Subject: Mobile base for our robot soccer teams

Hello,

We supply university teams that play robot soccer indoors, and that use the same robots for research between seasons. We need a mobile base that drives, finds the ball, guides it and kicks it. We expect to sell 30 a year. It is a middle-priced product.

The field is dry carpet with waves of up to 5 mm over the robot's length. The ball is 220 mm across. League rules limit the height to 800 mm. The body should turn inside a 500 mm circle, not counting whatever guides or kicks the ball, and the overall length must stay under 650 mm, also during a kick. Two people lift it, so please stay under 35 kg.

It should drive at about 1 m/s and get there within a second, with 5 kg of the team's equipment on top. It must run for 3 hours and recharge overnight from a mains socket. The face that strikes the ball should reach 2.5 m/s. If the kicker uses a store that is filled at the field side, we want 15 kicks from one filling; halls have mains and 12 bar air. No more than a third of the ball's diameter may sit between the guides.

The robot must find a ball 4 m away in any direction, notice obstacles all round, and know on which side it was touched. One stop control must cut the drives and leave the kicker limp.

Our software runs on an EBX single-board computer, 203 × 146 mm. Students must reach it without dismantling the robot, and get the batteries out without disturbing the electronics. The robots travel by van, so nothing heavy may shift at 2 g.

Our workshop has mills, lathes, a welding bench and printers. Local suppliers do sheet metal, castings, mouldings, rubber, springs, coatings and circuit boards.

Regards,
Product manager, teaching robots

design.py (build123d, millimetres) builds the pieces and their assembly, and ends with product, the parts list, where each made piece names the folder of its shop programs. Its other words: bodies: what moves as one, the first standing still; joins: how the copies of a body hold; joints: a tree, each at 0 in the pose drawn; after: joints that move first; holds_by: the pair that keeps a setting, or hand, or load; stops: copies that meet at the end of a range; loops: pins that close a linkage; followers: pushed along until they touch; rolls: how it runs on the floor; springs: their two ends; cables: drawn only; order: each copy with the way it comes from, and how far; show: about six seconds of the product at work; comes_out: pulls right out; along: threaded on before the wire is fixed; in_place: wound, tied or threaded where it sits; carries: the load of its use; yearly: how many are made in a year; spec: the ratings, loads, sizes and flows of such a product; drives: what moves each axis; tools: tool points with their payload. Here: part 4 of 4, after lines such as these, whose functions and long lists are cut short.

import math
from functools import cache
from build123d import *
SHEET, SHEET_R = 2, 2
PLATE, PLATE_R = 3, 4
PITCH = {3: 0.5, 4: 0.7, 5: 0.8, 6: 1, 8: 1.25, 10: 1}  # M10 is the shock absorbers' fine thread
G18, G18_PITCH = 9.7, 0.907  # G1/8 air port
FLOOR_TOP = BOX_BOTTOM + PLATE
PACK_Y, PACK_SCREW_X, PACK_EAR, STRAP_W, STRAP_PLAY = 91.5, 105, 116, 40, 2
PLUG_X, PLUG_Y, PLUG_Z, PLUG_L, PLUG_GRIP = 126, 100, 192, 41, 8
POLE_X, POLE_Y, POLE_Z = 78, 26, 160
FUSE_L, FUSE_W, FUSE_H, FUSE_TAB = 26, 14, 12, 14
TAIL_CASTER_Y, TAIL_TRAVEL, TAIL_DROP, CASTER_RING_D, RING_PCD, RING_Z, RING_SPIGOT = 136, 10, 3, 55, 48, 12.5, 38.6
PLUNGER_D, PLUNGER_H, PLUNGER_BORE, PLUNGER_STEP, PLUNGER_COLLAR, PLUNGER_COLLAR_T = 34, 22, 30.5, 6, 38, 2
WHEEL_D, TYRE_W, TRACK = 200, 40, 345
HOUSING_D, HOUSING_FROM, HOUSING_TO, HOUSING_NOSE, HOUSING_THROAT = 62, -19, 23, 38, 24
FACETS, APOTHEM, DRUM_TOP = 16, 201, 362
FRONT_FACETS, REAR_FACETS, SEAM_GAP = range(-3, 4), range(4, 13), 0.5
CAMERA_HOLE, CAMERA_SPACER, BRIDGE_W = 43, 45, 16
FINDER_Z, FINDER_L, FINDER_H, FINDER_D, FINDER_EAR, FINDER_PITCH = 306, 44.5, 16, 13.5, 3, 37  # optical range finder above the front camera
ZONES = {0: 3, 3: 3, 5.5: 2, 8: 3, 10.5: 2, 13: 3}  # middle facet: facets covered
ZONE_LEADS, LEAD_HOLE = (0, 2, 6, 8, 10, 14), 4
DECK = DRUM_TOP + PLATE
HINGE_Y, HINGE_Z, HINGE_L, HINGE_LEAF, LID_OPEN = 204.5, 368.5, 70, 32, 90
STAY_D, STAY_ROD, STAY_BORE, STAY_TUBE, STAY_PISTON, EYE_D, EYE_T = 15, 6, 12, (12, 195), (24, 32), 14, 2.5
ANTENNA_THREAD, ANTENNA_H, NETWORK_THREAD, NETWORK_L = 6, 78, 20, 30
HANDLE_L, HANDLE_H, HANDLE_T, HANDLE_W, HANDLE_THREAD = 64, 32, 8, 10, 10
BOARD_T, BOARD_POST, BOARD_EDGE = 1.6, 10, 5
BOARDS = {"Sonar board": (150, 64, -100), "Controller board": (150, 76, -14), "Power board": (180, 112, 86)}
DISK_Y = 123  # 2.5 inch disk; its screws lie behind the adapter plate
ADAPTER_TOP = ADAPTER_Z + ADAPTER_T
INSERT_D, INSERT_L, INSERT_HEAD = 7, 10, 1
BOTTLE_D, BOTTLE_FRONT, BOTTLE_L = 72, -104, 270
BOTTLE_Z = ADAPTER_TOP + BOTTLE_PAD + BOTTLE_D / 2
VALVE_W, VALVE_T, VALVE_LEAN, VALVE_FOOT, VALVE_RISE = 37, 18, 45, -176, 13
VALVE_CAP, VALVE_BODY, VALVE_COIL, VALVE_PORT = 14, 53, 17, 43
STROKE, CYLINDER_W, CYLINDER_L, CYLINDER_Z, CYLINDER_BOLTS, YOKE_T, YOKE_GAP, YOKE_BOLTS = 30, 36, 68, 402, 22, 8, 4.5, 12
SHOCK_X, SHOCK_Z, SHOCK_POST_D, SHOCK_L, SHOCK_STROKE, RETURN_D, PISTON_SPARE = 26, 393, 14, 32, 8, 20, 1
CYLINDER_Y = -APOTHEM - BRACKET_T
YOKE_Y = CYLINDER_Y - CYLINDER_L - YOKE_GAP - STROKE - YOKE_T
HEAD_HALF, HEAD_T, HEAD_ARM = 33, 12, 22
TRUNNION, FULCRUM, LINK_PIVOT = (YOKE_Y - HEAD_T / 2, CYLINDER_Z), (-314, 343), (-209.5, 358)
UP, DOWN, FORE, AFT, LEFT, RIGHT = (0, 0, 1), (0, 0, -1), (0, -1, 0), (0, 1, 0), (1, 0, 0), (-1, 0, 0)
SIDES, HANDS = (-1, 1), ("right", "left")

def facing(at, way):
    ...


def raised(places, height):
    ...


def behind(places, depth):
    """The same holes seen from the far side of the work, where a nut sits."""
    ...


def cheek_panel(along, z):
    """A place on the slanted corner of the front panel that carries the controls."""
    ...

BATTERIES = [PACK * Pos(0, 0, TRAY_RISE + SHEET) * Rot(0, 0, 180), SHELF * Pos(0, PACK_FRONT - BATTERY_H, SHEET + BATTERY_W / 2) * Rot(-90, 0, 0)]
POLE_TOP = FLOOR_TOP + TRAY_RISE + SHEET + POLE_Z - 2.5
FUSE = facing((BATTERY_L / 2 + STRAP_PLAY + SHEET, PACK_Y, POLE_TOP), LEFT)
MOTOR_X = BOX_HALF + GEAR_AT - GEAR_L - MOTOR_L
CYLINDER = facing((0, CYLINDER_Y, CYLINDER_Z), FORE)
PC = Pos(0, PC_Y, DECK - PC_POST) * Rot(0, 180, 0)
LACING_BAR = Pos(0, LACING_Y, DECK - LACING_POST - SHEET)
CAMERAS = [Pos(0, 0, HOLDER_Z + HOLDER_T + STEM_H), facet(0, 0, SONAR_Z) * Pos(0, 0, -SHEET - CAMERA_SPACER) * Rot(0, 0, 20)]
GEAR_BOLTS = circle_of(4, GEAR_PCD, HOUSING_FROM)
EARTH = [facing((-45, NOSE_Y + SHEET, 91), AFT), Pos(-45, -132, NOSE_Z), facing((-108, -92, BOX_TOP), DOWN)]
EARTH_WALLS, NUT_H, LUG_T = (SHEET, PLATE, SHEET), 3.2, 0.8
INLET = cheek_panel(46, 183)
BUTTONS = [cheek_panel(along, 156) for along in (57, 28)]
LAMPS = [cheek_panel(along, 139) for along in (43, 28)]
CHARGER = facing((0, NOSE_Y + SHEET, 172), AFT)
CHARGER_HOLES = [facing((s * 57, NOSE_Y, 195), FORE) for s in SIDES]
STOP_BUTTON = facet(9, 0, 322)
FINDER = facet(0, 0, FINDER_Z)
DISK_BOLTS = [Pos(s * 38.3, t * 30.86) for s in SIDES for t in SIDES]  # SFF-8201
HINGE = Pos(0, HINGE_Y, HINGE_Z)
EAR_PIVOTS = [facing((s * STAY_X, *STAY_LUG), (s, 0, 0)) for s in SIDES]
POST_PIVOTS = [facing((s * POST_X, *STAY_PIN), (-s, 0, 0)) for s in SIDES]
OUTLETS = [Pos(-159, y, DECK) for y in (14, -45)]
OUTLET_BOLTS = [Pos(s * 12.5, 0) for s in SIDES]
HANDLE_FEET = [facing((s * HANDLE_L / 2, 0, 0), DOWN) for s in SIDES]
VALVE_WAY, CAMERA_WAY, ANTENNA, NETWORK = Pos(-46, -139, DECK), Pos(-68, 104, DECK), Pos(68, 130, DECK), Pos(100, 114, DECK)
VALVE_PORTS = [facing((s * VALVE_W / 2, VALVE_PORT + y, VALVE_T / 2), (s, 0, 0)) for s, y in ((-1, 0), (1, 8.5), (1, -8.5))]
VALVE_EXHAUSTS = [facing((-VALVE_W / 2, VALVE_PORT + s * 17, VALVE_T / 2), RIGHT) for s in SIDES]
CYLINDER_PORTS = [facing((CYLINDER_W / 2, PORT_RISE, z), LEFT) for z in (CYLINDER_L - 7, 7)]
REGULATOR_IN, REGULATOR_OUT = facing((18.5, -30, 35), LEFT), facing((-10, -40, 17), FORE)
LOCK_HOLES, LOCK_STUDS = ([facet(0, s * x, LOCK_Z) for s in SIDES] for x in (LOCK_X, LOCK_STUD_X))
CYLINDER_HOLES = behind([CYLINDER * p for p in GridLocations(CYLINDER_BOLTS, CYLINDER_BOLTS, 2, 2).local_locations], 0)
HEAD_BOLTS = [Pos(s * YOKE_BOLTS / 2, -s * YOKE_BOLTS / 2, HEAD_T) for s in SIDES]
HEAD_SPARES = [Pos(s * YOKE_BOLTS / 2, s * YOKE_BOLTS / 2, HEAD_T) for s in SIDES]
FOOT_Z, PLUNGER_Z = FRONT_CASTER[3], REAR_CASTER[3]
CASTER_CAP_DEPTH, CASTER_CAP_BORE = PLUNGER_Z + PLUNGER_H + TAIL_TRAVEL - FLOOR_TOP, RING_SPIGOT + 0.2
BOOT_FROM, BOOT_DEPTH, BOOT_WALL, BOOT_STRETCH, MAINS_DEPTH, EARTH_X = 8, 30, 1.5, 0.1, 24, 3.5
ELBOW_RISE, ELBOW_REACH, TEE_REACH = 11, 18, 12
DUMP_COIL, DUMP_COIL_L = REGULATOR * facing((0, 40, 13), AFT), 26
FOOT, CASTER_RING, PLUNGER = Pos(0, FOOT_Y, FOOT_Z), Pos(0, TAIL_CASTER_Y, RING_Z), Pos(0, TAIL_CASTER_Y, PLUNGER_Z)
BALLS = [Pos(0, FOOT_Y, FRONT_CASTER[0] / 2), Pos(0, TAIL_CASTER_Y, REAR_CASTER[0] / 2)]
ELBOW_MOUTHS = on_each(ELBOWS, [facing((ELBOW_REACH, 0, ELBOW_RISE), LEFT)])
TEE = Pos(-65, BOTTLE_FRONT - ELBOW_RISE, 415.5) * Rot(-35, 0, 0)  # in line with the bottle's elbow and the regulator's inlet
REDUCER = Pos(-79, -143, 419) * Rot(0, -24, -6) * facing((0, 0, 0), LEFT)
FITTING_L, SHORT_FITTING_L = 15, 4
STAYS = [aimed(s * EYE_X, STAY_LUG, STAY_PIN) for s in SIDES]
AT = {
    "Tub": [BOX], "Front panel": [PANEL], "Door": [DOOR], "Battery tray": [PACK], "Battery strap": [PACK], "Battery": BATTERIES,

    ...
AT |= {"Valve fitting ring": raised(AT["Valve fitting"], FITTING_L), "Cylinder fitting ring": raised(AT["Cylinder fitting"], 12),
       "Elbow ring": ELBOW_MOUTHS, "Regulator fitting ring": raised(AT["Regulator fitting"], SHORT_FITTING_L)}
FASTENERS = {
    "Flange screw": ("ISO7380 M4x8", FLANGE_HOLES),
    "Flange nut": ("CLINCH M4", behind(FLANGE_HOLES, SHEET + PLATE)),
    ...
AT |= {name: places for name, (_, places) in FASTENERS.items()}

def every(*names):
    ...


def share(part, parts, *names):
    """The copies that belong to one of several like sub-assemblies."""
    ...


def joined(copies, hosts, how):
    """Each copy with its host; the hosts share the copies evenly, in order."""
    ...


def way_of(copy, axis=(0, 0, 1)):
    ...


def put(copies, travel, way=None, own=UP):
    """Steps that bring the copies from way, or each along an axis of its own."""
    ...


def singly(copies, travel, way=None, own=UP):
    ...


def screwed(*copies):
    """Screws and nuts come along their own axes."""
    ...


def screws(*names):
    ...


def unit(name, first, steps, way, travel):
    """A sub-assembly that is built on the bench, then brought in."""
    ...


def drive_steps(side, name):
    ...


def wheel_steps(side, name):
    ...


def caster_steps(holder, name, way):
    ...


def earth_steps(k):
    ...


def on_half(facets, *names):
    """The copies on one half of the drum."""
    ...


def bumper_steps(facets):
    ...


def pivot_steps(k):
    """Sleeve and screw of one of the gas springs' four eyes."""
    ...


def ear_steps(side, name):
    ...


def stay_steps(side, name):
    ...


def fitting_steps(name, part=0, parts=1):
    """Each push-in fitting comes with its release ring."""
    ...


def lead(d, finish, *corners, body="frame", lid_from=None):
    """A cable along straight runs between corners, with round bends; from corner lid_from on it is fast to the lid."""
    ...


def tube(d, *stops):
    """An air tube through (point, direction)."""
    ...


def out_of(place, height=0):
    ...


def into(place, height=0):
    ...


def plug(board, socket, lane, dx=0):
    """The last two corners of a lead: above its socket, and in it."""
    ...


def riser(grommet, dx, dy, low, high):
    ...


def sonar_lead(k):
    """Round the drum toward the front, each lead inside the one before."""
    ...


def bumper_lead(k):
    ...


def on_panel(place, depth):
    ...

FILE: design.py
def panel_lead(k):
    """Two wires from each button and lamp, along the panel and round the corner of the upper battery."""
    place, depth = (BUTTONS + LAMPS)[k // 2] * Pos(0, 3 * (k % 2) - 1.5 + 6 * (k // 2 % 2) * (k < 4) - 3 * (k < 4)), 26 if k < 4 else 12
    level, lane = place.position.Z, 32 - 3 * (k > 5)
    return lead(1.4, ("white plastic", "black plastic")[k % 2], on_panel(place, depth), on_panel(place, lane), on_panel(cheek_panel(70, level), lane),
                *riser(0, 1.7 * (k // 2) - 6.5, 1 + 3 * (k % 2), level + 3, 274), *plug("Power board", "panel", 274, 2.5 * (k - 3.5)))


def on_pc(x, y, height):
    return tuple((PC * Pos(x, y, BOARD_T + height)).position)


LOOP_LOW, LOOP_MIDDLE, LOOP_TOP = 271, 304.5, LACING_BAR.position.Z - 2.6


def over_hinge(x, start=120):
    """The service loop: two corners on the drum's side, then two under the lacing bar."""
    return (x, start, LOOP_MIDDLE), (x, 180, LOOP_MIDDLE), (x, 180, LOOP_TOP), (x, 120, LOOP_TOP)


def power_loop(socket, dx=0):
    """These sockets lie near the hinge, so their leads first run forward to gain slack."""
    above, start = plug("Power board", socket, LOOP_LOW, dx)
    return start, above, (start[0], 85, LOOP_LOW), *over_hinge(start[0], 85)


def pole(battery, side, out=0):
    """A point beside a battery's terminal."""
    _, y, z = (BATTERIES[battery] * Pos(0, -POLE_Y, POLE_Z - 2.5)).position
    return side * (POLE_X + 6 + out), y, z


def to_plug(side):
    """From a terminal of the upper battery to its plug at the door."""
    x, (_, y, _) = side * PLUG_X, pole(1, side)
    return pole(1, side), (x, y, PLUG_Z), (x, PLUG_Y - PLUG_L / 2 + PLUG_GRIP, PLUG_Z)


def from_plug(side):
    return [(side * PLUG_X, y, z) for y, z in ((PLUG_Y + PLUG_L / 2 - PLUG_GRIP, PLUG_Z), (PLUG_TURN, PLUG_Z), (PLUG_TURN, PLUG_LANE))]


def lug(k, x, y=0):
    return (EARTH[k] * Pos(x, y, NUT_H + 1.5 * LUG_T)).position


def under(place, *heights, dx=0):
    return [(place.position.X + dx, place.position.Y, z) for z in heights]


PLUG_TURN, PLUG_LANE = 146, 166
AXLE_Z, TERMINAL_Y, LINK_X = WHEEL_D / 2, 24, FUSE.position.X + FUSE_H / 2
COIL_END = AT["Valve coil"][0] * facing((2, VALVE_COIL, VALVE_T / 2), AFT)

# Rails
#   230 V mains: inlet with a 2 A fuse, in its boot -> sheathed lead -> charger. The earth goes to a stud on the front panel, and on to studs on tub and drum floor.
#   Charger: 27.6 V 2 A -> power board.
#   24 V 15 A: two 12 V 18 Ah batteries in series, a 20 A fuse in their link (2.5 mm2 leads, the upper one's with plugs) -> 15 A fuse and on/off relay on the power board.
#   24 V drives, 12 A peak: through two relays in series, whose coils are fed through the stop button. The second closes once the capacitors are charged.
#     After a stop they stay open until the on button is pressed; a suppressor diode behind them takes what the braking motors feed back.
#   Converters on the power board: 5 V 5 A -> PC (3 A) and its two cameras (0.4 A); a second 5 V 5 A -> controller, sonars and encoders (1.5 A),
#     disk (0.5 A) and deck outlets (1 A), the last two by way of the PC board; 12 V 1 A -> gate drivers, PC and deck outlets.
# Loads and inputs
#   Each wheel motor (2.2 A rated): its MOSFET H-bridge on the power board, which chops at the 5.5 A peak, 1 mm2 pair through the rear grommets. No brakes.
#   Each encoder: its counter on the controller board, five cores through the front grommets.
#   Valve coil (24 V 0.1 A): MOSFET behind the stop relays, red and black wires over the hinge and up through the lid.
#   Dump valve's coil (24 V 0.1 A): straight behind the stop button, so that stop and off shut the air and vent the kicker first.
#   Sonars: multiplexers on the sonar board, four cores each. Range finder: an input of the same board. Bumper strips: six inputs of the controller board.
#   On and off buttons and two lamps: power board. Cameras: USB of the PC. PC to controller: RS-232. Antenna and network socket: PC.
CABLES = [
    *[lead(3.5, finish, *to_plug(s)) for s, finish in zip(SIDES, ("red plastic", "blue plastic"))],
    lead(3.5, "red plastic", *from_plug(-1), (-102, PLUG_TURN, PLUG_LANE), *riser(1, 4, 5, PLUG_LANE, 268), *plug("Power board", "battery", 268, -2)),
    lead(3.5, "black plastic", pole(0, -1), pole(0, -1, 25), *riser(1, -3, 5, POLE_TOP, 272), *plug("Power board", "battery", 272, 2)),
    lead(3.5, "blue plastic", pole(0, 1), (LINK_X, *pole(0, 1)[1:]), (LINK_X, PACK_Y + FUSE_L / 2, POLE_TOP)),
    lead(3.5, "blue plastic", *from_plug(1), *[(x, PACK_Y - FUSE_L - 8, z) for x, z in ((PLUG_X, PLUG_LANE), (LINK_X, PLUG_LANE), (LINK_X, POLE_TOP))], (LINK_X, PACK_Y - FUSE_L / 2, POLE_TOP)),
    *[lead(4.5, "black plastic", *[(s * (MOTOR_X + 9), TERMINAL_Y + y, AXLE_Z) for y in (0, 18)], *riser(2 + s, s * 2, -4, AXLE_Z, 264), *plug("Power board", f"{name} motor", 264))
      for s, name in zip(SIDES, HANDS)],
    *[lead(3.5, "grey plastic", *[(s * (MOTOR_X - 7), -TERMINAL_Y - y, AXLE_Z) for y in (0, 18)], *riser(1 + s, -s * 5, 2, AXLE_Z, 264), *plug("Controller board", f"{name} encoder", 264))
      for s, name in zip(SIDES, HANDS)],
    lead(6, "black plastic", on_panel(INLET, MAINS_DEPTH), (CHARGER * Pos(-64, -11, 23)).position),
    lead(2.4, "green and yellow plastic", *[on_panel(INLET * Pos(EARTH_X, y), MAINS_DEPTH) for y in (-5, -80)], lug(0, -16), lug(0, -4)),
    lead(2.4, "green and yellow plastic", lug(0, 0, 4), lug(0, 0, 30.6), lug(1, 0, -4)),
    lead(2.4, "green and yellow plastic", lug(1, -4), lug(1, -36), (-124, -92, 84), lug(2, -16), lug(2, -4)),
    lead(3.5, "red plastic", *[(CHARGER * Pos(x, -38, 35)).position for x in (-64, -104)], *riser(0, 2, -5, CHARGER.position.Z + 38, 278), *plug("Power board", "charger", 278)),
    *[panel_lead(k) for k in range(8)],
    *[lead(1.8, "yellow plastic", *[on_panel(STOP_BUTTON * Pos(3 * s, y), depth) for y, depth in ((0, 26), (0, 40), (-42, 40))], *plug("Power board", "stop", 280, -1.25 * s)) for s in SIDES],
    lead(4, "grey plastic", *plug("Power board", "control", 262)[::-1], *plug("Controller board", "power", 262)),
    lead(3.5, "grey plastic", *plug("Controller board", "sonars", 262)[::-1], *plug("Sonar board", "link", 262)),
    *[sonar_lead(k) for k in range(1, FACETS)],
    lead(2.4, "grey plastic", (FINDER * Pos(0, 0, 4)).position, *plug("Sonar board", "finder", FINDER_Z)),
    *[bumper_lead(k) for k in ZONE_LEADS],
    lead(5, "black plastic", *power_loop("PC"), on_pc(-20, 62, 38), on_pc(-20, 62, 9), lid_from=5),
    lead(3.5, "grey plastic", *plug("Controller board", "serial", LOOP_MIDDLE)[::-1], *over_hinge(-40), on_pc(45, 62, 30), on_pc(45, 62, 9), lid_from=4),
    lead(3.5, "white plastic", (CAMERAS[1] * Pos(-43, 0, 15)).position, (-62, -160, 262), (-60, -140, 296), *over_hinge(-48), (-112, 70, 320), on_pc(45, -64, 36), on_pc(45, -64, 14), lid_from=5),
    lead(3.5, "white plastic", (CAMERAS[0] * Pos(-30, 0, 2)).position, (-30, 0, 515), (-17, 0, 490), (-17, 0, 456), (-45, 15, 440), (-45, 80, 412),
         *under(CAMERA_WAY, 398, 312, dx=3), on_pc(49, -64, 36), on_pc(49, -64, 14), body="lid"),
    lead(3, "black plastic", *power_loop("dump"), *under(CAMERA_WAY, LOOP_TOP, DUMP_COIL.position.Z - 8, dx=-3),
         *[(DUMP_COIL * Pos(0, 8, DUMP_COIL_L + out)).position for out in (30, 0)], lid_from=5),
    lead(2.6, "black plastic", *under(ANTENNA, DECK - 9, 322), on_pc(-60, 62, 27), on_pc(-60, 62, 6), body="lid"),
    lead(4, "blue plastic", *under(NETWORK, DECK - NETWORK_L, 312), on_pc(-80, 62, 37), on_pc(-80, 62, 13), body="lid"),
    *[lead(2.2, finish, *power_loop("valve", dx), (45 + dx, 50, 320), (-46 + dx, -100, 312), *[(*tuple((VALVE_WAY * Pos(dx, 0)).position)[:2], z) for z in (330, 405)],
           (-38 + dx, -128, 428), (-24 + dx, -108, 462), (-22 + dx, -100, 484), (COIL_END * Pos(4 * dx, 0, 14)).position, (COIL_END * Pos(4 * dx, 0)).position, lid_from=5)
      for finish, dx in (("red plastic", 1.3), ("black plastic", -1.3))],
    lead(4, "grey plastic", on_pc(-10, 62, 9), on_pc(-10, 62, 24), (10, DISK_Y - 22, 325), (10, DISK_Y - 22, DRUM_TOP - 9.5), body="lid"),
    *[lead(3, "red plastic", *[(p * Pos(x, 0, z)).position for x, z in ((7, -10), (34, -10), (34, -58))], on_pc(78 - 8 * k, 62, 42), on_pc(78 - 8 * k, 62, 11), body="lid") for k, p in enumerate(OUTLETS)],
    # Air in nylon tube: bottle (filled to 12 bar at the stub on the tee), regulator (8 bar) with dump valve, valve port 1; ports 2 and 4 to the cylinder.
    # The kick empties the cap end through the open exhaust; the return empties the rod end through the throttle.
    tube(8, out_of(ELBOW_MOUTHS[0]), *[((TEE * Pos(x, 0)).position, RIGHT) for x in (TEE_REACH, -TEE_REACH)], into(AT["Regulator fitting"][0], SHORT_FITTING_L)),
    tube(8, out_of(TEE, TEE_REACH + 2), ((-42, -84, 448), (0.8, 0.3, 0.5))),
    tube(8, out_of(ELBOW_MOUTHS[1]), out_of(REDUCER, -2)),
    tube(6, out_of(REDUCER, 2), into(AT["Valve fitting"][0], FITTING_L)),
    tube(6, out_of(AT["Valve fitting"][1], FITTING_L), ((74, -205, 420), (0, -1, -0.2)), into(AT["Cylinder fitting"][0], 12)),
    tube(6, out_of(AT["Valve fitting"][2], FITTING_L), ((68, -187, 414), (0, -1, -0.25)), into(AT["Cylinder fitting"][1], 12)),
]

SHEET_ALU, BAR_ALU, STEEL, STRONG_STEEL, ACETAL = "aluminium 5052-H32", "aluminium 6061-T6", "mild steel S235", "structural steel S355", "acetal (POM)"
BLACK, BLACK_PLASTIC, GREEN = "black paint", "#1c1c1e plastic", "#8fb8a0 paint"
MADE = {
    **dict.fromkeys(("Tub", "Front panel", "Door", "Drum front", "Drum rear", "Drum floor", "Hinge brace", "Seam strip", "Lid", "Fin angle", "Valve bracket"), (SHEET_ALU, BLACK)),
    **dict.fromkeys(("Battery tray", "Battery strap", "Battery shelf", "Shelf strap", "Door rail", "Stay post", "Stay ear", "Lacing bar", "Camera bridge"), (SHEET_ALU, "aluminium")),
    **dict.fromkeys(("Bearing housing", "Motor plate", "Hub", "Bearing spacer", "Outer spacer", "Caster plunger", "Caster cap", "Sonar retainer", "Kicker bracket", "Cross head"), (BAR_ALU, "aluminium")),
    **dict.fromkeys(("Lever side", "Lever crown", "Lever rung"), (STEEL, GREEN)),
    **dict.fromkeys(("Finger plate", "Finger upright", "Lock plate"), (STRONG_STEEL, BLACK)),
    "Link": ("stainless steel 304", "stainless steel"), "Caster spring": ("spring steel", "blackened steel"), "Shock post": (BAR_ALU, BLACK),
    **dict.fromkeys(("Fulcrum shaft", "Finger", "Wheel shaft"), ("stainless steel 303", "stainless steel")),
    **dict.fromkeys(("Trunnion sleeve", "Pivot sleeve"), ("phosphor bronze", "bronze")),
    **dict.fromkeys(("Tower cheek", "Tower disc", "Cap ring", "Cap disc", "Caster ring"), (ACETAL, BLACK_PLASTIC)),
    **dict.fromkeys(("Camera holder", "Camera stem"), ("PA6", "#b9bba6 plastic")),
    **dict.fromkeys(BOARDS, ("FR4", "green plastic")),
    "Fin": (STEEL, BLACK), "Kick plate": (STRONG_STEEL, "#b4c0bc paint"), "Adapter plate": ("PVC", "#303034 plastic"), "Wheel disc": ("PA6", BLACK_PLASTIC), "Mirror": (BAR_ALU, "chrome"),
    "Foot": ("brass C360", "brass"), "Tyre": ("rubber NR", "black rubber"), "Bumper segment": ("rubber EPDM", "black rubber"),
    "Bottle pad": ("rubber EPDM", "black rubber"), "Battery pad": ("foam", "black rubber"), "Strap liner": ("felt", "dark grey felt"),
}


def bought(name, finish, grams, material="steel", **more):
    return {"bought": name, "finish": finish, "grams": grams, "material": material, **more}


def threads(places, d, depth, male=False, pitch=None):
    return [{"male": male, "d": d, "pitch": pitch or PITCH[d], "from": list(p.position), "to": list((p * Pos(0, 0, -depth)).position)} for p in places]


def port(places, depth, male=False):
    return threads(places, G18, depth, male, G18_PITCH)


GEARMOTOR = "brushed servo gearmotor 24 V 40 W, planetary gearbox 24:1, keyed 12 mm shaft, with 500-line encoder"
CYLINDER_NAME = "double-acting compact air cylinder, bore 20, stroke 32, 10 bar, with guide rods and yoke"
SHOCK_NAME = "hydraulic shock absorber M10 x 1, stroke 8, 6 J, with stop collar"
STAY_NAME = "gas spring 6/15, stroke 150, 365.5 between its eyes, 100 N, with end damping"
REGULATOR_NAME = "air pressure regulator G1/8, 16 bar in, 0.5 to 10 bar out, with gauge and soft-start dump valve, 24 V 2.5 W"
VALVE_NAME = "5/2 solenoid valve G1/8, 24 V 2.5 W, spring return"
PC_NAME = "EBX single-board PC, 233 MHz, 5 V 15 W, with wireless network, memory, cooler and video capture card"
CAMERA_NAME, HINGE_NAME, LATCH_NAME = "USB camera 5 V 1 W", "butt hinge 70 x 64, stainless", "draw latch with keeper"
FRONT_CASTER_NAME, REAR_CASTER_NAME = "ball transfer unit, 22 mm ball, 36 mm cup, 160 kg", "ball transfer unit, 15 mm ball, 24 mm cup, 50 kg"
ELBOW_NAME, LARGE_FITTING_NAME = "push-in swivel elbow G1/8 for 8 mm tube", "push-in fitting G1/8 for 8 mm tube"
VALVE_FITTING_NAME, SMALL_FITTING_NAME = "push-in fitting G1/8 for 6 mm tube", "push-in fitting M5 for 6 mm tube"
ORIGIN = [Location()]
BOUGHT = {
    "Gearhead": bought(GEARMOTOR, "aluminium", 260, threads=threads(raised(GEAR_BOLTS, -HOUSING_FROM), 4, 8)),
    "Gearhead shaft": bought(GEARMOTOR, "steel", 20), "Motor": bought(GEARMOTOR, "blackened steel", 460), "Encoder": bought(GEARMOTOR, BLACK_PLASTIC, 15, "PC"),
    "Bearing inner ring": {"bought": "BEARING 6001"}, "Bearing outer ring": {"bought": "BEARING 6001"},
    "Circlip": bought("circlip DIN 472 28 x 1.2", "blackened steel", 2, "spring steel", flexible=True),
    "Key": bought("parallel key DIN 6885 A 4 x 4 x 10", "steel", 1), "Hub washer": bought("large washer ISO 7093 M5", "zinc steel", 1.5),
    "Front caster cup": bought(FRONT_CASTER_NAME, "blackened steel", 140), "Front caster ball": bought(FRONT_CASTER_NAME, "steel", 45),
    "Rear caster cup": bought(REAR_CASTER_NAME, "blackened steel", 38), "Rear caster ball": bought(REAR_CASTER_NAME, "steel", 16),
    "Fuse holder": bought("in-line blade fuse holder with cap and 20 A 32 V fuse", BLACK_PLASTIC, 9, "PA6 V0"),
    "Battery": bought("sealed lead-acid battery 12 V 18 Ah", "#2c2e30 plastic", 5700, "ABS"),
    "Battery plug": bought("in-line plug and socket, one pole, keyed, 45 A", "red plastic", 8, "PC V0"),
    "Pull strap": bought("polyester webbing 20 x 1, 720 long", "black fabric", 10, "fabric"),
    "Inlet boot": bought("insulating boot for a fused C14 inlet", "black rubber", 6, "rubber"), "Boot tie": bought("cable tie 140 x 3.6, as a clamp", BLACK_PLASTIC, 0.6, "PA6", flexible=True),
    "Stay": bought(STAY_NAME, BLACK, 85), "Stay rod": bought(STAY_NAME, "chrome", 45), "Stay spacer": bought("spacer 12 x 4.3 x 7", "zinc steel", 5),
    "Antenna": bought("2.4 GHz rod antenna with bulkhead socket", "black rubber", 12, "TPE", threads=threads(ORIGIN, ANTENNA_THREAD, 9, True, 0.75)),
    "Antenna nut": bought("panel nut M6 x 0.75", "nickel", 0.4, "brass", threads=threads(raised(ORIGIN, 2), ANTENNA_THREAD, 2, False, 0.75)),
    "Network socket": bought("RJ45 panel coupler M20", BLACK_PLASTIC, 12, "PA6", threads=threads(ORIGIN, NETWORK_THREAD, NETWORK_L, True, 1.5)),
    "Network nut": bought("panel nut M20 x 1.5", BLACK_PLASTIC, 2, "PA6", threads=threads(raised(ORIGIN, 4), NETWORK_THREAD, 4, False, 1.5)),
    "Shock absorber": bought(SHOCK_NAME, "blackened steel", 22, threads=threads(ORIGIN, 10, SHOCK_L, True)), "Shock plunger": bought(SHOCK_NAME, "steel", 2),
    "Return buffer": bought("rubber buffer 20 x 17 with M5 stud", "black rubber", 10, "rubber", threads=threads(ORIGIN, 5, 10, True)),
    "Charger": bought("enclosed lead-acid charger 230 V to 27.6 V 2 A, with mains fuse", BLACK_PLASTIC, 480, "PC V0", threads=threads([CHARGER.inverse() * p for p in raised(CHARGER_HOLES, -SHEET)], 4, 8)),
    "Mains inlet": bought("snap-in mains inlet IEC 60320 C14, 250 V 10 A, with 2 A fuse", BLACK_PLASTIC, 16, "PA6 V0"),
    "On button": bought("push button switch 16 mm, normally open, 24 V 3 A", "grey plastic", 10, "PA6", threads=threads(ORIGIN, 16, 12, True, 1)),
    "Off button": bought("push button switch 16 mm, normally closed, 24 V 3 A", BLACK_PLASTIC, 10, "PA6", threads=threads(ORIGIN, 16, 12, True, 1)),
    "Button nut": bought("panel nut M16 x 1", "zinc steel", 3, threads=threads(raised(ORIGIN, 4), 16, 4, False, 1)),
    "Stop button": bought("mushroom stop button 22 mm, latching, normally closed, 24 V 5 A", "red plastic", 35, "PA6", threads=threads(ORIGIN, 22, 12, True, 1.5)),
    "Stop button nut": bought("panel nut M22 x 1.5", BLACK_PLASTIC, 3, "PA6", threads=threads(raised(ORIGIN, 5), 22, 5, False, 1.5)),
    "Charge lamp": bought("panel lamp 5 mm, amber LED, 24 V 0.2 W", "#e08a1e plastic", 1, "PC", threads=threads(ORIGIN, 5, 12, True, 0.5)),
    "Power lamp": bought("panel lamp 5 mm, green LED, 24 V 0.2 W", "#1d4a2a plastic", 1, "PC", threads=threads(ORIGIN, 5, 12, True, 0.5)),
    "Lamp nut": bought("panel nut M5 x 0.5", "nickel", 0.3, "brass", threads=threads(raised(ORIGIN, 2), 5, 2, False, 0.5)),
    "Earth lug": bought("ring terminal M4", "brass", 0.4, "brass"), "Earth washer": bought("toothed lock washer DIN 6797 M4", "zinc steel", 0.2),
    "Latch": bought(LATCH_NAME, "zinc steel", 8), "Latch keeper": bought(LATCH_NAME, "zinc steel", 2),
    "Sonar": bought("electrostatic sonar transducer 49.4 kHz with ranging module, 5 V 0.3 W", "#a08c48 paint", 18),
    "Camera": bought(CAMERA_NAME, "white plastic", 70, "ABS", threads=threads([facing((0, 0, 0), DOWN)], 3, 9)), "Camera lens": bought(CAMERA_NAME, BLACK_PLASTIC, 2, "ABS"),
    "Camera spacer": bought("hexagon spacer M3 x 45, tapped through", "brass", 7, "brass", threads=threads(raised(ORIGIN, CAMERA_SPACER), 3, CAMERA_SPACER)),
    "Long bumper strip": bought("snap-in pressure switch strip 12 mm, 245 long, normally open", "black rubber", 14, "rubber"),
    "Short bumper strip": bought("snap-in pressure switch strip 12 mm, 160 long, normally open", "black rubber", 9, "rubber"),
    **dict.fromkeys(("Floor grommet", "Shelf grommet"), bought("rubber grommet 24 x 19", "black rubber", 2, "rubber")),
    "Lid grommet": bought("rubber grommet 9 x 6.5", "black rubber", 0.5, "rubber"),
    "Camera grommet": bought("rubber grommet 24 x 19 for 3 mm sheet", "black rubber", 2, "rubber"), "Strip grommet": bought("rubber grommet 4 x 2.6", "black rubber", 0.1, "rubber"),
    "Hinge drum leaf": bought(HINGE_NAME, "stainless steel", 45, "stainless steel"), "Hinge lid leaf": bought(HINGE_NAME, "stainless steel", 38, "stainless steel"),
    "Power outlet": bought("three-way flanged power socket, 5 V and 12 V", "white plastic", 4, "PA6", threads=threads(raised(OUTLET_BOLTS, -PLATE), 3, 4)),
    "PC board": bought(PC_NAME, "green plastic", 280, "FR4"), "PC cooler": bought(PC_NAME, "aluminium", 80, "aluminium"),
    "PC memory": bought(PC_NAME, "green plastic", 15, "FR4"), "Capture card": bought(PC_NAME, "green plastic", 60, "FR4"),
    "Disk": bought("2.5 inch hard disk, 5 V 2.5 W", "aluminium", 100, "aluminium", threads=threads(behind(DISK_BOLTS, 0), 3, 4.5)),
    "Adapter spacer": bought("spacer 10 x 5.3 x 3", "zinc steel", 1.3),
    "Equipment insert": bought("headed press-in insert M5 for plastic, 11 long", "brass", 2, "brass", threads=threads(raised(ORIGIN, INSERT_L), 5, INSERT_L + INSERT_HEAD)),
    "Lid handle": bought("aluminium bow handle, 64 between its M4 threads", BLACK, 26, "aluminium", threads=threads(HANDLE_FEET, 4, HANDLE_THREAD)),
    "Range finder": bought("infrared range finder 0.2 to 1.5 m, 5 V 0.2 W, 37 between its holes", BLACK_PLASTIC, 5, "PC"),
    "Terminal cap": bought("insulating cap for a battery terminal", "black rubber", 2, "rubber"),
    "Bottle": bought("aluminium air bottle 0.8 litre, 16 bar, G1/8 ports", BLACK, 420, "aluminium", threads=port(ORIGIN + behind(ORIGIN, BOTTLE_L), 8)),
    "Bottle band": bought("saddle clip for 72 mm pipe, stainless", "stainless steel", 21, "stainless steel"),
    "Relief valve": bought("relief valve G1/8, 14 bar, with pull ring to dump the air", "brass", 20, "brass", threads=port(ORIGIN, 6, True)),
    "Regulator": bought(REGULATOR_NAME, BLACK_PLASTIC, 170, "PA6-GF30", threads=port([REGULATOR_IN, REGULATOR_OUT], 7)), "Dump coil": bought(REGULATOR_NAME, BLACK_PLASTIC, 45, "PA6"),
    "Regulator fitting": bought(LARGE_FITTING_NAME, "nickel", 8, "brass", threads=port(ORIGIN, 5, True)),
    "Valve fitting": bought(VALVE_FITTING_NAME, "nickel", 9, "brass", threads=port(ORIGIN, 5, True)),
    "Cylinder fitting": bought(SMALL_FITTING_NAME, "nickel", 5, "brass", threads=threads(ORIGIN, 5, 5, True)),
    "Elbow": bought(ELBOW_NAME, BLACK_PLASTIC, 12, "PBT-GF30", threads=port(ORIGIN, 5, True)),
    **{f"{name} ring": bought(fitting, "#3aa0d0 plastic", 0.3, ACETAL)
       for name, fitting in (("Regulator fitting", LARGE_FITTING_NAME), ("Valve fitting", VALVE_FITTING_NAME), ("Cylinder fitting", SMALL_FITTING_NAME), ("Elbow", ELBOW_NAME))},
    "Exhaust throttle": bought("flush exhaust throttle G1/8", "brass", 3, "brass", threads=port(ORIGIN, 6, True)),  # slows the return to 250 mm/s
    "Tee": bought("tube tee 8 mm with a check valve in its branch", "#2a9cc8 plastic", 6, ACETAL), "Reducer": bought("barbed tube reducer 8 to 6 mm", "brass", 1.5, "brass"),
    "Valve body": bought(VALVE_NAME, "#c4c0b4 paint", 75, "aluminium", threads=port(VALVE_PORTS + VALVE_EXHAUSTS, 7)),
    "Valve cap": bought(VALVE_NAME, "#3c3834 plastic", 10, "PA6"), "Valve pilot": bought(VALVE_NAME, "#3c3834 plastic", 5, "PA6"), "Valve coil": bought(VALVE_NAME, BLACK_PLASTIC, 20, "PA6"),
    "Cylinder barrel": bought(CYLINDER_NAME, "aluminium", 190, "aluminium", threads=threads([CYLINDER.inverse() * p for p in CYLINDER_HOLES], 5, 12) + threads(CYLINDER_PORTS, 5, 6)),
    "Cylinder rod": bought(CYLINDER_NAME, "steel", 80, threads=threads(raised(HEAD_BOLTS + HEAD_SPARES, CYLINDER_Y - YOKE_Y - HEAD_T), 4, YOKE_T)),
    "Lever bush": bought("sintered bronze bush 8 x 11 x 6", "bronze", 2, "sintered bronze"),
    "Finger tip": bought("rubber buffer 15 x 22 with M6 stud", "black rubber", 6, "rubber", threads=threads(ORIGIN, 6, 8, True)),
}

BRIGHT = ("Trunnion screw", "Shaft screw", "Upright screw", "Charger screw", "Mirror screw", "Camera screw", "Valve screw", "Deck screw", "Controls screw", "Link screw")

WHEEL_PARTS = ("Wheel shaft", "Gearhead shaft", "Bearing inner ring", "Bearing spacer", "Key", "Hub", "Hub washer", "Hub screw", "Set screw", "Wheel disc", "Tyre", "Wheel screw")
LID_PARTS = (
    "Lid", "Hinge lid leaf", "Hinge lid screw", "Hinge lid nut", "Stay ear", "Ear screw", "Ear nut", "Long stud", "Short stud", "Deck screw", "Deck nut", "Lid handle", "Handle screw", "Equipment insert", "Power outlet", "Outlet screw", "Lid grommet", "Camera grommet",
    "PC board", "PC cooler", "PC memory", "Capture card", "PC standoff", "PC screw", "Disk", "Disk screw", "Adapter plate", "Adapter spacer", "Adapter screw", "Tongue screw", "Adapter nut",
    "Bottle", "Bottle pad", "Bottle band", "Band screw", "Relief valve", "Regulator", "Regulator screw", "Regulator fitting", "Elbow", "Tee", "Reducer", "Exhaust throttle",
    "Regulator fitting ring", "Elbow ring", "Valve fitting ring", "Cylinder fitting ring", "Lacing bar", "Lacing standoff", "Lacing screw",
    "Valve bracket", "Valve body", "Valve cap", "Valve coil", "Valve pilot", "Valve fitting", "Valve screw", "Valve nut", "Tower cheek", "Cheek screw", "Tower disc", "Tower screw", "Fin", "Fin angle",
    "Angle screw", "Fin screw", "Fin nut", "Cap ring", "Cap disc", "Mirror", "Mirror screw", "Camera holder", "Camera stem", "Camera screw", "Stem screw", "Holder screw",
    "Kicker bracket", "Bracket screw", "Cylinder barrel", "Cylinder screw", "Cylinder fitting", "Link screw",
    "Shock post", "Shock screw", "Shock absorber", "Dump coil", "Antenna", "Antenna nut", "Network socket", "Network nut")
UNSCREW = 14 * 360
LID_FREE = {"kick": STROKE, "right lock screw": UNSCREW, "left lock screw": UNSCREW}
SHELF_LINERS, PACK_LINERS = every("Strap liner")[:4], every("Strap liner")[4:]

product = {
    "name": "Two-wheel soccer robot with lever kicker and mirror tower",
    "yearly": 30,
    "pieces": {
        **{name: {"folder": name.lower().replace(" ", "_"), "material": material, "finish": finish} for name, (material, finish) in MADE.items()},
        **BOUGHT,
        **{name: {"bought": size, **({"finish": "zinc steel"} if name in BRIGHT else {})} for name, (size, _) in FASTENERS.items()},
    },
    "bodies": {
        "frame": ["Tub-1"],
        "right wheel": share(0, 2, *WHEEL_PARTS),
        "left wheel": share(1, 2, *WHEEL_PARTS),
        "front ball": ["Front caster ball-1"],
        "rear caster": every("Caster plunger", "Rear caster cup"),
        "rear ball": ["Rear caster ball-1"],
        "lid": every(*LID_PARTS) + ["Camera-1", "Camera lens-1"] + every("Pivot sleeve")[:4] + share(0, 2, "Stay screw", "Stay nut", "Stay spacer"),
        "right stay": ["Stay-1"],
        "left stay": ["Stay-2"],
        "right stay rod": ["Stay rod-1"],
        "left stay rod": ["Stay rod-2"],
        "right shock": ["Shock plunger-1"],
        "left shock": ["Shock plunger-2"],
        "right lock screw": ["Lock screw-1"],
        "left lock screw": ["Lock screw-2"],
        "ram": every("Cylinder rod", "Cross head", "Head screw", "Trunnion sleeve", "Trunnion screw"),
        "lever": every("Lever side", "Lever crown", "Lever rung", "Kick plate", "Lever bush"),
        "links": every("Link", "Fulcrum shaft", "Shaft screw"),
    },
    "joins": [
        # Clinch nuts, studs and standoffs go in before the sheets are coated, and hold by the metal that flows into their undercuts
        *joined(every("Flange nut", "Housing nut", "Latch nut"), ["Tub-1"], "press"),
        *joined(every("Panel nut", "Finger plate nut"), ["Front panel-1"], "press"),
        *joined(every("Mains inlet"), ["Front panel-1"], "snap"),
        *joined(every("Earth stud"), every("Front panel", "Tub", "Drum floor"), "press"),
        *joined(every("Inlet boot"), ["Mains inlet-1"], "press"),  # stretched over its body
        *joined(every("Boot tie"), ["Inlet boot-1"], "tie"),
        *joined(every("Rail nut"), every("Door rail"), "press"),
        *joined(every("Keeper nut"), ["Door-1"], "press"),
        *joined(every("Pack nut", "Fuse stud"), ["Battery strap-1"], "press"),
        *joined(every("Shelf nut"), ["Battery shelf-1"], "press"),
        *joined(every("Strap nut"), ["Shelf strap-1"], "press"),
        *joined(every("Drum nut", "Board standoff"), ["Drum floor-1"], "press"),
        *joined(every("Floor grommet"), ["Drum floor-1"], "snap"),
        *joined(every("Shelf grommet"), ["Battery shelf-1"], "snap"),
        *[[copy, "Drum rear-1" if k in REAR_FACETS else "Drum front-1", "snap"] for copy, k in zip(every("Strip grommet"), (*ZONE_LEADS, 0))],
        *joined(every("Seam nut"), every("Seam strip"), "press"),
        *joined(every("Lock stud"), ["Drum front-1"], "press"),
        *joined(every("Hinge drum nut", "Brace nut"), ["Hinge brace-1"], "press"),
        *joined(every("Hinge lid nut", "Adapter nut", "Ear nut", "PC standoff", "Lacing standoff", "Long stud", "Short stud"), ["Lid-1"], "press"),
        *joined(every("Lid grommet", "Camera grommet"), ["Lid-1"], "snap"),
        *joined(every("Post nut"), every("Stay post"), "press"),
        *joined(every("Stay nut"), every("Stay ear", "Stay post"), "press"),
        *joined(every("Valve nut"), ["Valve bracket-1"], "press"),
        *joined(every("Front caster cup", "Rear caster cup"), every("Foot", "Caster plunger"), "glue"),  # retaining compound
        *joined(every("PC memory", "Capture card"), ["PC board-1"], "press"),
        *joined(every("PC cooler"), ["PC board-1"], "glue"),  # thermal adhesive
        *joined(SHELF_LINERS, ["Shelf strap-1"], "glue"),
        *joined(PACK_LINERS, ["Battery strap-1"], "glue"),
        *joined(every("Pull strap"), ["Battery-2"], "glue"),  # adhesive pad
        *joined(every("Bottle pad"), ["Adapter plate-1"], "glue"),
        *joined(every("Bottle band"), ["Bottle-1"], "clamp"),
        *joined(every("Tyre"), every("Wheel disc"), "press"),  # stretched on, with its bead in the groove
        *joined(every("Tyre"), every("Wheel disc"), "glue"),  # on primer
        *joined(every("Battery pad"), every("Door rail"), "glue"),
        *joined(every("Terminal cap"), every("Battery"), "press"),  # stretched over its terminal
        *joined(every("Equipment insert"), ["Adapter plate-1"], "press"),
        *[[f"Bumper segment-{k + 1}", "Drum rear-1" if k in REAR_FACETS else "Drum front-1", "glue"] for k in range(FACETS)],
        *[[strip, f"Bumper segment-{int(k) + 1}", "snap"] for name, n in (("Long bumper strip", 3), ("Short bumper strip", 2)) for strip, k in zip(every(name), [k for k in ZONES if ZONES[k] == n])],
        *joined(every("Lever bush"), every("Lever side"), "press"),
        *[[side, bar, "weld"] for side in every("Lever side") for bar in every("Lever crown", "Lever rung", "Kick plate")],  # TIG fillets, in a jig
    ],
    "joints": [
        *[{"name": f"{name} wheel", "type": "hinge", "on": "frame", "moves": f"{name} wheel", "at": [s * TRACK / 2, 0, WHEEL_D / 2], "axis": list(LEFT)} for s, name in zip(SIDES, HANDS)],
        # The balls turn every way
        *[{"name": f"{name} ball", "type": "hinge", "on": on, "moves": f"{name} ball", "at": list(place.position), "axis": list(LEFT)}
          for name, on, place in zip(("front", "rear"), ("frame", "rear caster"), BALLS)],
        {"name": "rear caster", "type": "slide", "on": "frame", "moves": "rear caster", "at": list(PLUNGER.position), "axis": list(UP), "range": [-TAIL_DROP, TAIL_TRAVEL], "holds_by": "load"},
        # The lid lifts once its two screws are out; with the robot stopped or off the kicker is vented, and its lever swings clear of the bumper
        {"name": "lid", "type": "hinge", "on": "frame", "moves": "lid", "at": list(HINGE.position), "axis": list(RIGHT), "range": [0, LID_OPEN], "after": LID_FREE},
        *[{"name": f"{name} stay", "type": "hinge", "on": "lid", "moves": f"{name} stay", "at": list(place.position), "axis": list(LEFT)} for name, place in zip(HANDS, EAR_PIVOTS)],
        *[{"name": f"{name} stay rod", "type": "hinge", "on": "frame", "moves": f"{name} stay rod", "at": list(place.position), "axis": list(LEFT)} for name, place in zip(HANDS, POST_PIVOTS)],
        *[{"name": f"{name} shock", "type": "slide", "on": "lid", "moves": f"{name} shock", "at": list(place.position), "axis": list(AFT), "range": [0, SHOCK_STROKE]}
          for name, place in zip(HANDS, AT["Shock plunger"])],
        *[{"name": f"{name} lock screw", "type": "screw", "on": "frame", "moves": f"{name} lock screw", "at": list(place.position), "axis": list(FORE), "pitch": PITCH[5], "range": [0, UNSCREW], "comes_out": True}
          for name, place in zip(HANDS, LOCK_HOLES)],
        {"name": "kick", "type": "slide", "on": "lid", "moves": "ram", "at": [0, YOKE_Y, CYLINDER_Z], "axis": list(AFT), "range": [0, STROKE]},
        {"name": "lever", "type": "hinge", "on": "ram", "moves": "lever", "at": [0, *TRUNNION], "axis": list(RIGHT)},
        {"name": "links", "type": "hinge", "on": "lid", "moves": "links", "at": [0, *LINK_PIVOT], "axis": list(LEFT)},
    ],
    "loops": [
        {"between": ["lever", "links"], "at": [0, *FULCRUM], "axis": list(LEFT)},
        # Each gas spring's piston runs in the tube, and its rod in the gland
        *[{"between": [f"{name} {body}" for body in pair], "type": "slot", "at": list((place * Pos(along, 0)).position), "axis": list(LEFT), "along": list(way_of("Stay-1", LEFT))}
          for name, place in zip(HANDS, STAYS) for pair, along in ((("stay", "stay rod"), STAY_PISTON[1]), (("stay rod", "stay"), STAY_TUBE[1]))],
    ],
    "followers": [{"joint": f"{name} shock", "between": [plunger, "Cross head-1"], "toward": -1} for name, plunger in zip(HANDS, every("Shock plunger"))],
    "springs": [{"copy": "Caster spring-1", "from": ["rear caster", [0, TAIL_CASTER_Y, PLUNGER_Z + PLUNGER_STEP]], "to": ["frame", [0, TAIL_CASTER_Y, FLOOR_TOP + CASTER_CAP_DEPTH]]}],
    "stops": [
        {"joint": "kick", "at": 0, "between": ["Kick plate-1", "Return buffer-1"]},
        {"joint": "kick", "at": STROKE, "between": ["Cross head-1", "Shock absorber-1"]},
        *[{"joint": f"{name} shock", "at": end, "between": share(k, 2, "Shock plunger", "Shock absorber")} for k, name in enumerate(HANDS) for end in (0, SHOCK_STROKE)],
        {"joint": "rear caster", "at": -TAIL_DROP, "between": ["Caster plunger-1", "Caster ring-1"]},
        {"joint": "rear caster", "at": TAIL_TRAVEL, "between": ["Caster plunger-1", "Caster cap-1"]},
        {"joint": "lid", "at": 0, "between": ["Lid-1", "Drum front-1"]},
        *[{"joint": "lid", "at": LID_OPEN, "between": list(pair)} for pair in zip(every("Stay"), every("Stay rod"))],
    ],
    "drives": [
        # 0.16 N m at 2300 rpm through 24:1 at 80%: 3 N m at 95 rpm, which is 1 m/s
        *[{"joint": f"{name} wheel", "by": [f"Gearhead-{k}", f"Gearhead shaft-{k}"], "rated": 3, "peak": 7.5, "speed": 570, "brake": False} for k, name in ((1, "right"), (2, "left"))],
        {"joint": "kick", "by": ["Cylinder barrel-1", "Cylinder rod-1"], "rated": 185, "peak": 235, "speed": 800, "brake": False},
    ],
    "tools": [{"on": "Adapter plate-1", "at": [0, 0, ADAPTER_TOP], "payload_kg": 5}],
    "rolls": {"along": list(FORE), "wheels": [["right wheel", "Tyre-1"], ["left wheel", "Tyre-2"], ["front ball", "Front caster ball-1"], ["rear ball", "Rear caster ball-1"]]},
    "carries": [{"on": ["Adapter plate-1"], "newtons": 50}],
    "cables": CABLES,
    "order": [
        {"put": ["Tub-1"]}, *screws("Flange nut", "Housing nut", "Latch nut"), *earth_steps(1),
        *caster_steps("Foot-1", "Front caster", DOWN), *screws("Foot screw"),
        *put(every("Caster ring"), 30, DOWN), *caster_steps("Caster plunger-1", "Rear caster", UP), *singly(every("Caster spring", "Caster cap"), 40), *screws("Caster screw"),
        *unit("front", ["Front panel-1"], [
            *screws("Panel nut", "Finger plate nut", "Controls screw", "Controls nut"), *put(every("Mains inlet"), 30), *put(every("Inlet boot"), 30, own=DOWN),
            {"put": every("Boot tie"), "in_place": "tied"},
            *put(every("On button", "Off button", "Charge lamp", "Power lamp"), 35), *earth_steps(0),
            *put(every("Button nut", "Lamp nut"), 30), *put(every("Charger"), 90), *screws("Charger screw")], FORE, 100),
        *screws("Panel screw"), *drive_steps(0, "right"), *drive_steps(1, "left"),
        *unit("electronics deck", ["Drum floor-1"], [
            *screws("Drum nut"), *put(every("Board standoff"), 15, DOWN), *earth_steps(2), *put(every("Floor grommet"), 15), *put(every(*BOARDS), 20), *screws("Board screw")], UP, 40),
        *screws("Flange screw"),
        *unit("drum rear", ["Drum rear-1"], [
            *[step for name in ("Sonar", "Sonar retainer") for step in put(every(name)[3:12], 25, own=DOWN)], *screwed(every("Sonar screw")[6:24]),
            *put(every("Stop button"), 35), *put(every("Stop button nut"), 30), *bumper_steps(REAR_FACETS), *stay_steps(0, "right"), *stay_steps(1, "left"),
            *unit("hinge brace", ["Hinge brace-1"], screws("Hinge drum nut", "Brace nut"), UP, 40), *screws("Brace screw"),
            *[step for k in range(2) for step in unit(f"seam {k + 1}", share(k, 2, "Seam strip"), screwed(share(k, 2, "Seam nut")), UP, 50)],
            *screwed(on_half(REAR_FACETS, "Seam screw"))], UP, 150),
        *screwed(on_half(REAR_FACETS, "Drum screw")),
        *unit("lid", ["Lid-1"], [
            *screws("Hinge lid nut", "Adapter nut", "Ear nut"), *put(every("Long stud", "Short stud"), 35, DOWN), *put(every("PC standoff", "Lacing standoff"), 30, UP),
            *put(every("Power outlet"), 20, DOWN), *put(every("Lid grommet", "Camera grommet"), 20), *screws("Outlet screw", "Deck screw", "Deck nut"),
            *put(every("Lid handle"), 40), *screws("Handle screw"),
            *ear_steps(0, "right"), *ear_steps(1, "left"),
            *put(every("Antenna", "Network socket"), 35), *put(every("Antenna nut", "Network nut"), 35),
            *put(every("Disk"), 20), *screws("Disk screw"), *put(every("Lacing bar"), 20, DOWN), *screws("Lacing screw"),
            {"put": every("PC board", "PC cooler", "PC memory", "Capture card"), "from": list(DOWN), "travel": 140}, *screws("PC screw"),
            {"put": every("Hinge lid leaf", "Hinge drum leaf"), "from": list(AFT), "travel": 40}, *screws("Hinge lid screw"), *put(every("Adapter spacer"), 15),
            *unit("adapter plate", ["Adapter plate-1"], [*put(every("Equipment insert"), 20, own=DOWN), *put(every("Tower cheek"), 20), *screws("Cheek screw")], UP, 40), *screws("Adapter screw"),
            *put(every("Bottle pad"), 90),
            *unit("bottle", ["Bottle-1"], [*put(every("Relief valve"), 15), *fitting_steps("Elbow", 0, 2)], UP, 90), *put(every("Bottle band"), 90), *screws("Band screw"),
            *unit("regulator", every("Regulator", "Dump coil"), [*fitting_steps("Regulator fitting"), *fitting_steps("Elbow", 1, 2)], UP, 50), *screws("Regulator screw"),
            *put(every("Tee", "Reducer"), 70, UP),
            *unit("valve bracket", ["Valve bracket-1"], screws("Valve nut"), UP, 90), *screws("Tongue screw"),
            *unit("valve", every("Valve body", "Valve cap", "Valve coil", "Valve pilot"), [*fitting_steps("Valve fitting"), *put(every("Exhaust throttle"), 15)], way_of("Valve body-1"), 60), *screws("Valve screw"),
            *put(every("Tower disc"), 40), *screws("Tower screw"), *put(every("Fin angle"), 30), *screws("Angle screw"),
            *unit("tower", ["Cap ring-1"], [
                *put(every("Mirror"), 30, DOWN), *put(every("Fin"), 30, own=LEFT), *put(every("Cap disc"), 20), *screws("Mirror screw"),
                *unit("upper camera", ["Camera holder-1"], [
                    *put(every("Camera stem"), 25), {"put": ["Camera-1", "Camera lens-1"], "from": list(UP), "travel": 20}, *screws("Camera screw", "Stem screw", "Holder screw")], RIGHT, 110)], UP, 40),
            *screws("Fin screw", "Fin nut")], UP, 150),
        *screws("Hinge drum screw"), *put(every("Stay spacer")[:2], 30, FORE), *pivot_steps(0), *pivot_steps(1),
        *unit("drum front", ["Drum front-1"], [
            *put(every("Lock stud"), 15, own=DOWN), *put(every("Lock plate"), 15, AFT), *screws("Lock nut"),
            *[step for name in ("Sonar", "Sonar retainer") for step in put(every(name)[:3] + every(name)[12:], 25, own=DOWN)], *screwed(every("Sonar screw")[:6] + every("Sonar screw")[24:]),
            *put(every("Camera spacer"), 20), *screws("Spacer screw"),
            *unit("front camera", ["Camera-2", "Camera lens-2"], [*put(every("Camera bridge"), 20, own=DOWN), *screwed(["Bridge screw-3"])], AFT, 60), *screwed(every("Bridge screw")[:2]),
            *bumper_steps(FRONT_FACETS), *put(every("Range finder"), 20), *screws("Finder screw", "Finder nut")], FORE, 220),
        *screwed(on_half(FRONT_FACETS, "Drum screw"), on_half(FRONT_FACETS, "Seam screw")), *put(every("Long bumper strip", "Short bumper strip"), 40, own=FORE),
        *unit("shelf", ["Battery shelf-1"], [
            *screws("Shelf nut"), *put(every("Shelf grommet"), 15), *unit("shelf strap", ["Shelf strap-1"], [*screws("Strap nut"), *put(SHELF_LINERS, 15)], UP, 40), *screws("Strap screw")], AFT, 300),
        *screws("Shelf screw"), *wheel_steps(0, "right"), *wheel_steps(1, "left"),
        *unit("kicker cylinder", ["Kicker bracket-1"], [
            {"put": every("Cylinder barrel", "Cylinder rod"), "from": list(FORE), "travel": 40}, *screws("Cylinder screw"),
            *put(every("Shock post"), 140), *screws("Shock screw"), *[put(share(k, 2, "Shock absorber", "Shock plunger"), 50)[0] for k in range(2)], *fitting_steps("Cylinder fitting"),
            *put(every("Cross head"), 20), *screws("Head screw")], FORE, 60),
        *screws("Bracket screw", "Lock screw"),
        *put(every("Finger plate"), 40), *screws("Finger plate screw"), *put(every("Return buffer"), 15),
        *[step for k in range(2) for step in unit(f"fingers {k + 1}", share(k, 2, "Finger upright"), [
            *put(share(k, 2, "Finger"), 20), *screwed(share(k, 2, "Finger screw")), *put(share(k, 2, "Finger tip"), 15)], FORE, 60)],
        *screws("Upright screw", "Upright nut"),
        *unit("lever", ["Lever side-1"], [
            *put(every("Lever crown", "Lever rung"), 20, LEFT), *put(["Lever side-2"], 20, LEFT), *put(every("Kick plate"), 20, AFT), *put(every("Lever bush"), 15)], FORE, 120),
        *put(every("Trunnion sleeve"), 15), *screws("Trunnion screw"), *put(every("Fulcrum shaft"), 90), *put(["Link-1"], 15, RIGHT), *put(["Link-2"], 15, LEFT),
        *put(every("Pivot sleeve")[:2], 15), *screws("Shaft screw", "Link screw"),
        *put(every("Battery tray"), 130, AFT),
        *unit("battery strap", ["Battery strap-1"], [*screws("Pack nut"), *put(every("Fuse stud"), 12, own=DOWN), *put(every("Fuse holder"), 15), *screws("Fuse nut"), *put(PACK_LINERS, 15)], AFT, 130),
        *screws("Pack screw"), *unit("upper battery", ["Battery-2"], [*put(every("Pull strap"), 280, FORE), *put(every("Terminal cap")[2:], 20)], AFT, 320),
        *unit("standing battery", ["Battery-1"], put(every("Terminal cap")[:2], 20), AFT, 130), *put(every("Battery plug"), 100, AFT),
        *unit("door", ["Door-1"], [
            *screws("Keeper nut"), *[step for k in range(2) for step in unit(f"door rail {k + 1}", share(k, 2, "Door rail"), [
                *screwed(share(k, 2, "Rail nut")), *put(share(k, 2, "Battery pad"), 10)], FORE, 60)], *screws("Rail screw")], AFT, 80),
        *[{"put": list(pair), "from": list(way_of(pair[0])), "travel": 60} for pair in zip(every("Latch"), every("Latch keeper"))], *screws("Latch screw"),
    ],
    "show": [
        {"move": {"roll": 500}, "seconds": 1.6},
        {"move": {"kick": STROKE, "lid": 0}, "seconds": 0.3},
        {"move": {"kick": 0, "lid": 0}, "seconds": 0.7},
        {"move": {"roll": 0}, "seconds": 1.4},
        {"move": {"kick": STROKE, "lid": 0}, "seconds": 0.3},
        {"move": {"kick": 0, "lid": 0}, "seconds": 0.7},
    ],
    "spec": {
        "grams": 30000, "size": [None, None, 694], "volts": 24, "run_hours": 3,
        "work": [{"drive": "kick", "by": "fluid", "out": "lever", "travel": 27, "newtons": 9000, "rated": 185}],
        "loads": [{"in": "Bottle-1", "bar": 14}],
        "flows": [{"of": "air", "bar": 12, "in": [0, 0, BOTTLE_Z], "out": list(out_of(ELBOW_MOUTHS[0], -4)[0]), "bore": 4}],
    },
}
